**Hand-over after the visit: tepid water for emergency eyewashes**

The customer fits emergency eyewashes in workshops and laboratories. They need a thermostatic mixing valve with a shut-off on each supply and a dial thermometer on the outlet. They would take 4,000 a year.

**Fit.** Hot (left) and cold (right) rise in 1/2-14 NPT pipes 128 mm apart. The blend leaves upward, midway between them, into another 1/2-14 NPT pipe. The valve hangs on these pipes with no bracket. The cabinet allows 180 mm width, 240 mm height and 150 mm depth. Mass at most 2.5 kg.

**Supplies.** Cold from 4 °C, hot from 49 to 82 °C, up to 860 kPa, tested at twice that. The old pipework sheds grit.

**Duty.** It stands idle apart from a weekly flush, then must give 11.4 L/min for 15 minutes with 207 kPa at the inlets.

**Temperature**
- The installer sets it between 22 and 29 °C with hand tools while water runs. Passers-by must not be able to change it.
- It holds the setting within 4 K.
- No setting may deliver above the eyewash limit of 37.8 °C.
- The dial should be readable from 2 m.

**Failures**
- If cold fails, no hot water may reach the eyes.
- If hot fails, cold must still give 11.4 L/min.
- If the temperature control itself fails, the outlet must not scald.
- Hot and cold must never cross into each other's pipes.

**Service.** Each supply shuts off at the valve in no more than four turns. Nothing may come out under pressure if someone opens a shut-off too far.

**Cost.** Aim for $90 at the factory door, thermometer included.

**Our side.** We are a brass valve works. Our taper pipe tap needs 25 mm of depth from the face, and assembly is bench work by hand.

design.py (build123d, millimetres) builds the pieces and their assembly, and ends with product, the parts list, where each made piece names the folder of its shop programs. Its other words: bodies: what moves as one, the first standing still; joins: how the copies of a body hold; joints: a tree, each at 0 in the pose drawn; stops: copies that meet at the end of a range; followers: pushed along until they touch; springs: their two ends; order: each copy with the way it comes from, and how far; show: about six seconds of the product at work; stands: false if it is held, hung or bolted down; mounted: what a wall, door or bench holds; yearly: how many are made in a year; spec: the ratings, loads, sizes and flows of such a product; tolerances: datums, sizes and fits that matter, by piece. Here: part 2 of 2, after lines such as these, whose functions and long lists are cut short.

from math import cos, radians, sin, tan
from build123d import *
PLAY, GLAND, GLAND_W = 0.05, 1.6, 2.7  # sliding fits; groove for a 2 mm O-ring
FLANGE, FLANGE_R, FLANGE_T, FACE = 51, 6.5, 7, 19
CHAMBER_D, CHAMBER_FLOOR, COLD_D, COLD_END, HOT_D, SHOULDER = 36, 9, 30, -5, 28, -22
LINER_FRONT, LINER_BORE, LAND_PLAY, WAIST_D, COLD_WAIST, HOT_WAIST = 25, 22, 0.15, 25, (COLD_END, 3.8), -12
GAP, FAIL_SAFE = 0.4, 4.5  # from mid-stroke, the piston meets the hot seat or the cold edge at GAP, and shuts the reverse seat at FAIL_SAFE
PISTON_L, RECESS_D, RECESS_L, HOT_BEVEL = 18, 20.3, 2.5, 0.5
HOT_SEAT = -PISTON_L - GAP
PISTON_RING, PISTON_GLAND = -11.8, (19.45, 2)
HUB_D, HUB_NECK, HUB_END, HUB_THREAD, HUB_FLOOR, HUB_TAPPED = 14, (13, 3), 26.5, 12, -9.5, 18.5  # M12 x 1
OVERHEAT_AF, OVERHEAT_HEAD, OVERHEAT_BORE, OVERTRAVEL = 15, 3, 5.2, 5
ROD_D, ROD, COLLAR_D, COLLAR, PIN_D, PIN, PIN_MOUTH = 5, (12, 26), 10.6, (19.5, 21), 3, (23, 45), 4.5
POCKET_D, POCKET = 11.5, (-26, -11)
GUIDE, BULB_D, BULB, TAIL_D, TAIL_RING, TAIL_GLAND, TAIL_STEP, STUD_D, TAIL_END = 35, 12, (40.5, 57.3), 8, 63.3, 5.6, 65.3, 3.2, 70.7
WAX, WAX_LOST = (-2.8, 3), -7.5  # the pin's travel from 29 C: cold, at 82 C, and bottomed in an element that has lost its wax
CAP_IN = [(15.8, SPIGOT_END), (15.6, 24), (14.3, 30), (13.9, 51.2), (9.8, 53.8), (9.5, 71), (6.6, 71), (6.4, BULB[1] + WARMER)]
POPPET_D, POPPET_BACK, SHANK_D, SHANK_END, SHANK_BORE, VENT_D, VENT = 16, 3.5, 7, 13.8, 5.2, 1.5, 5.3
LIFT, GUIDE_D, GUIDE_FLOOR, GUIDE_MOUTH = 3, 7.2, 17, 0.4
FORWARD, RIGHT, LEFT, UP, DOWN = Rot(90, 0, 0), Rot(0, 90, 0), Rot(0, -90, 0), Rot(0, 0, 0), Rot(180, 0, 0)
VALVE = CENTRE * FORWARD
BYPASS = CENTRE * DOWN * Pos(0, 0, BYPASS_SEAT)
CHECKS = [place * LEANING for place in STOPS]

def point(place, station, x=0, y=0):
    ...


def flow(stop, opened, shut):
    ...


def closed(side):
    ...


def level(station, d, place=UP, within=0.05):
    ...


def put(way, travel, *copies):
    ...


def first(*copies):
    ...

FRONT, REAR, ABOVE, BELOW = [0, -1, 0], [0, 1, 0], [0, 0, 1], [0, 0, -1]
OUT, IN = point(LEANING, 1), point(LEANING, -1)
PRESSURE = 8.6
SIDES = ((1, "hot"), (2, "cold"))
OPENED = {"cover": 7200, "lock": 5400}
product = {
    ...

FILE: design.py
    "springs": [
        {"copy": "Return spring-1", "from": ["frame", point(VALVE, POCKET[0])], "to": ["piston", point(VALVE, POCKET[1])]},
        {"copy": "Overtravel spring-1", "from": ["piston", point(VALVE, HUB_FLOOR)], "to": ["rod", point(VALVE, COLLAR[0])]},
        {"copy": "Bypass spring-1", "from": ["bypass", point(BYPASS, POPPET_BACK)], "to": ["frame", point(BYPASS, GUIDE_FLOOR)]},
        *[{"copy": f"Check spring-{n}", "from": [f"{side} check", point(CHECKS[n - 1], POPPET_BACK)], "to": [f"{side} stop", point(CHECKS[n - 1], GUIDE_FLOOR)]} for n, side in SIDES],
    ],

    "order": [
        {"group": "piston", "steps": [first("Piston-1"), put(FRONT, 45, "Piston O-ring-1"), put(FRONT, 40, "Overtravel spring-1"), put(FRONT, 35, "Push rod-1"), put(FRONT, 20, "Overheat screw-1")]},
        {"group": "liner", "steps": [first("Liner-1"), put(FRONT, 55, "Return spring-1"), put(FRONT, 50, "@piston"), put(FRONT, 30, "Upper seat-1"),
                                     put(REAR, 40, "Front liner O-ring-1"), put(REAR, 25, "Rear liner O-ring-1")]},
        {"group": "element", "steps": [first("Thermostat-1", "Thermostat pin-1"), put(FRONT, 12, "Thermostat O-ring-1")]},
        {"group": "cap", "steps": [first("Insert-1"), put(FRONT, 80, "Control cap-1"), put(REAR, 10, "Cap O-ring-1")]},
        *[{"group": f"poppet {n}", "steps": [first(f"Poppet-{n}"), put(way, 5, f"Disc-{n}")]} for n, way in ((1, IN), (2, IN), (3, ABOVE))],
        *[{"group": f"bonnet {n}", "steps": [first(f"Bonnet-{n}"), put(OUT, 8, f"Stem O-ring-{n}"), put(IN, 12, f"Bonnet O-ring-{n}"), put(IN, 32, f"Stem-{n}"),
                                             put(IN, 15, f"Check spring-{n}"), put(IN, 15, f"@poppet {n}")]} for n, side in SIDES],
        {"group": "bypass", "steps": [first("Bypass plug-1"), put(ABOVE, 12, "Bypass O-ring-1"), put(ABOVE, 15, "Bypass spring-1"), put(ABOVE, 15, "@poppet 3")]},
        first("Body-1"), put(FRONT, 55, "@liner"), put(FRONT, 30, "@element"), put(FRONT, 60, "@cap"), put(FRONT, 20, *[f"Cap screw-{n}" for n in (1, 2, 3, 4)]),
        put(FRONT, 25, "Adjusting screw-1"), put(FRONT, 15, "Lock screw-1"), put(BELOW, 25, "@bypass"),
        put([-1, 0, 0], 15, "Elbow-1"), put([1, 0, 0], 15, "Elbow-2"), put(BELOW, 15, "Stop body-1", "Stop body-2"), put(BELOW, 20, "Strainer-1", "Strainer-2"),
        put(OUT, 25, "@bonnet 1"), put(OUT, 25, "@bonnet 2"),
        put(ABOVE, 15, "Nipple-1"), put(ABOVE, 15, "Tee-1"), put(FRONT, 35, "Thermometer stem-1", "Case-1", "Dial-1", "Pointer-1", "Window-1", "Bezel-1"),
        put(FRONT, 10, "Nose cover-1"),  # the cover goes on after test and setting
    ],
    "show": [
        {"move": {**closed("hot"), **closed("cold"), "wax": WAX[0], "pointer": -60}, "seconds": 1.2},  # shut off, the valve cools
        {"move": {"hot stop": 0, "cold stop": 0, "hot check": 0, "cold check": 0}, "seconds": 1},
        {"move": {"hot check": LIFT, "cold check": LIFT, "wax": GAP / 2, "pointer": 6}, "seconds": 1},  # water runs, and the element takes hold
        {"move": {"cover": OPENED["cover"]}, "seconds": 0.5},
        {"move": {"lock": 360}, "seconds": 0.5},
        {"move": {"adjuster": 1440, "wax": -2, "pointer": -30}, "seconds": 0.8},  # each turn inward cools the blend by 2.5 K
        {"move": {"adjuster": 0, "wax": 0, "pointer": 0}, "seconds": 0.6},
        {"move": {"lock": 0}, "seconds": 0.4},
        {"move": {"cover": 0, "hot check": 0, "cold check": 0}, "seconds": 0.5},
    ],
    "tolerances": {  # with the element's 0.15, the lengths from the hot seat to the warm stop add up to 0.55 at worst, or 2.8 K
        "Body": {"datums": [point(FORWARD, SHOULDER, WAIST_D / 2 - 2)], "features": [level(FACE, FLANGE - 4, FORWARD)]},
        "Control cap": {"datums": [point(UP, FACE, FLANGE / 2 - 1)], "features": [level(CAP_IN[-1][1], BULB_D - 1, within=0.15)]},
        "Liner": {"datums": [point(UP, SHOULDER, WAIST_D / 2 - 2)],
                  "features": [level(HOT_SEAT, RECESS_D), level(GAP, LINER_BORE + 0.5), {"at": [0, 0, PISTON_RING], "d": LINER_BORE, "size": "H7", "ra": 0.8}]},
        "Piston": {"datums": [point(UP, -PISTON_L, LINER_BORE / 2 - 0.2)],
                   "features": [level(HUB_END, HUB_THREAD + 1), level(0, RECESS_D), {"at": [0, 0, -PISTON_L / 4], "d": LINER_BORE - PLAY, "size": "js7", "ra": 0.8}]},
        "Overheat screw": {"datums": [point(UP, COLLAR[1], OVERHEAT_BORE / 2 + 1)], "features": [level(HUB_END, HUB_THREAD)]},
        "Push rod": {"datums": [point(UP, COLLAR[1], ROD_D / 2 + 1)], "features": [level(PIN[0], 0)]},
    },
    "stands": False,
    "mounted": ["Stop body-1", "Stop body-2", "Tee-1"],  # on the supply and outlet pipes

    "spec": {
        "size": [159, 133, 214], "grams": 2200, "celsius": [4, 82], "hot": {"Thermostat-1": 82},
        "mates": [["Stop body-1", "1/2 NPT"], ["Stop body-2", "1/2 NPT"], ["Tee-1", "1/2 NPT"]],
        "loads": [{"in": copy, "bar": PRESSURE} for copy in ("Body-1", "Control cap-1", "Stop body-1", "Elbow-1", "Tee-1")],
        "flows": [*[flow(n, {f"{side} check": LIFT, "wax": wax}, closed(side)) for (n, side), wax in zip(SIDES, (-GAP, GAP))],
                  flow(1, {"hot check": LIFT, "wax": WAX[0]}, {"hot check": LIFT, "wax": WAX[1]}),  # the cold supply has failed
                  flow(1, {"hot check": LIFT, "wax": WAX[0]}, {"hot check": LIFT, "wax": WAX_LOST}),  # the thermostat has failed
                  flow(2, {"cold check": LIFT, "wax": WAX_LOST, "bypass": LIFT}, closed("cold"))],  # cold water still flows, as it does if the hot supply fails
    },
}
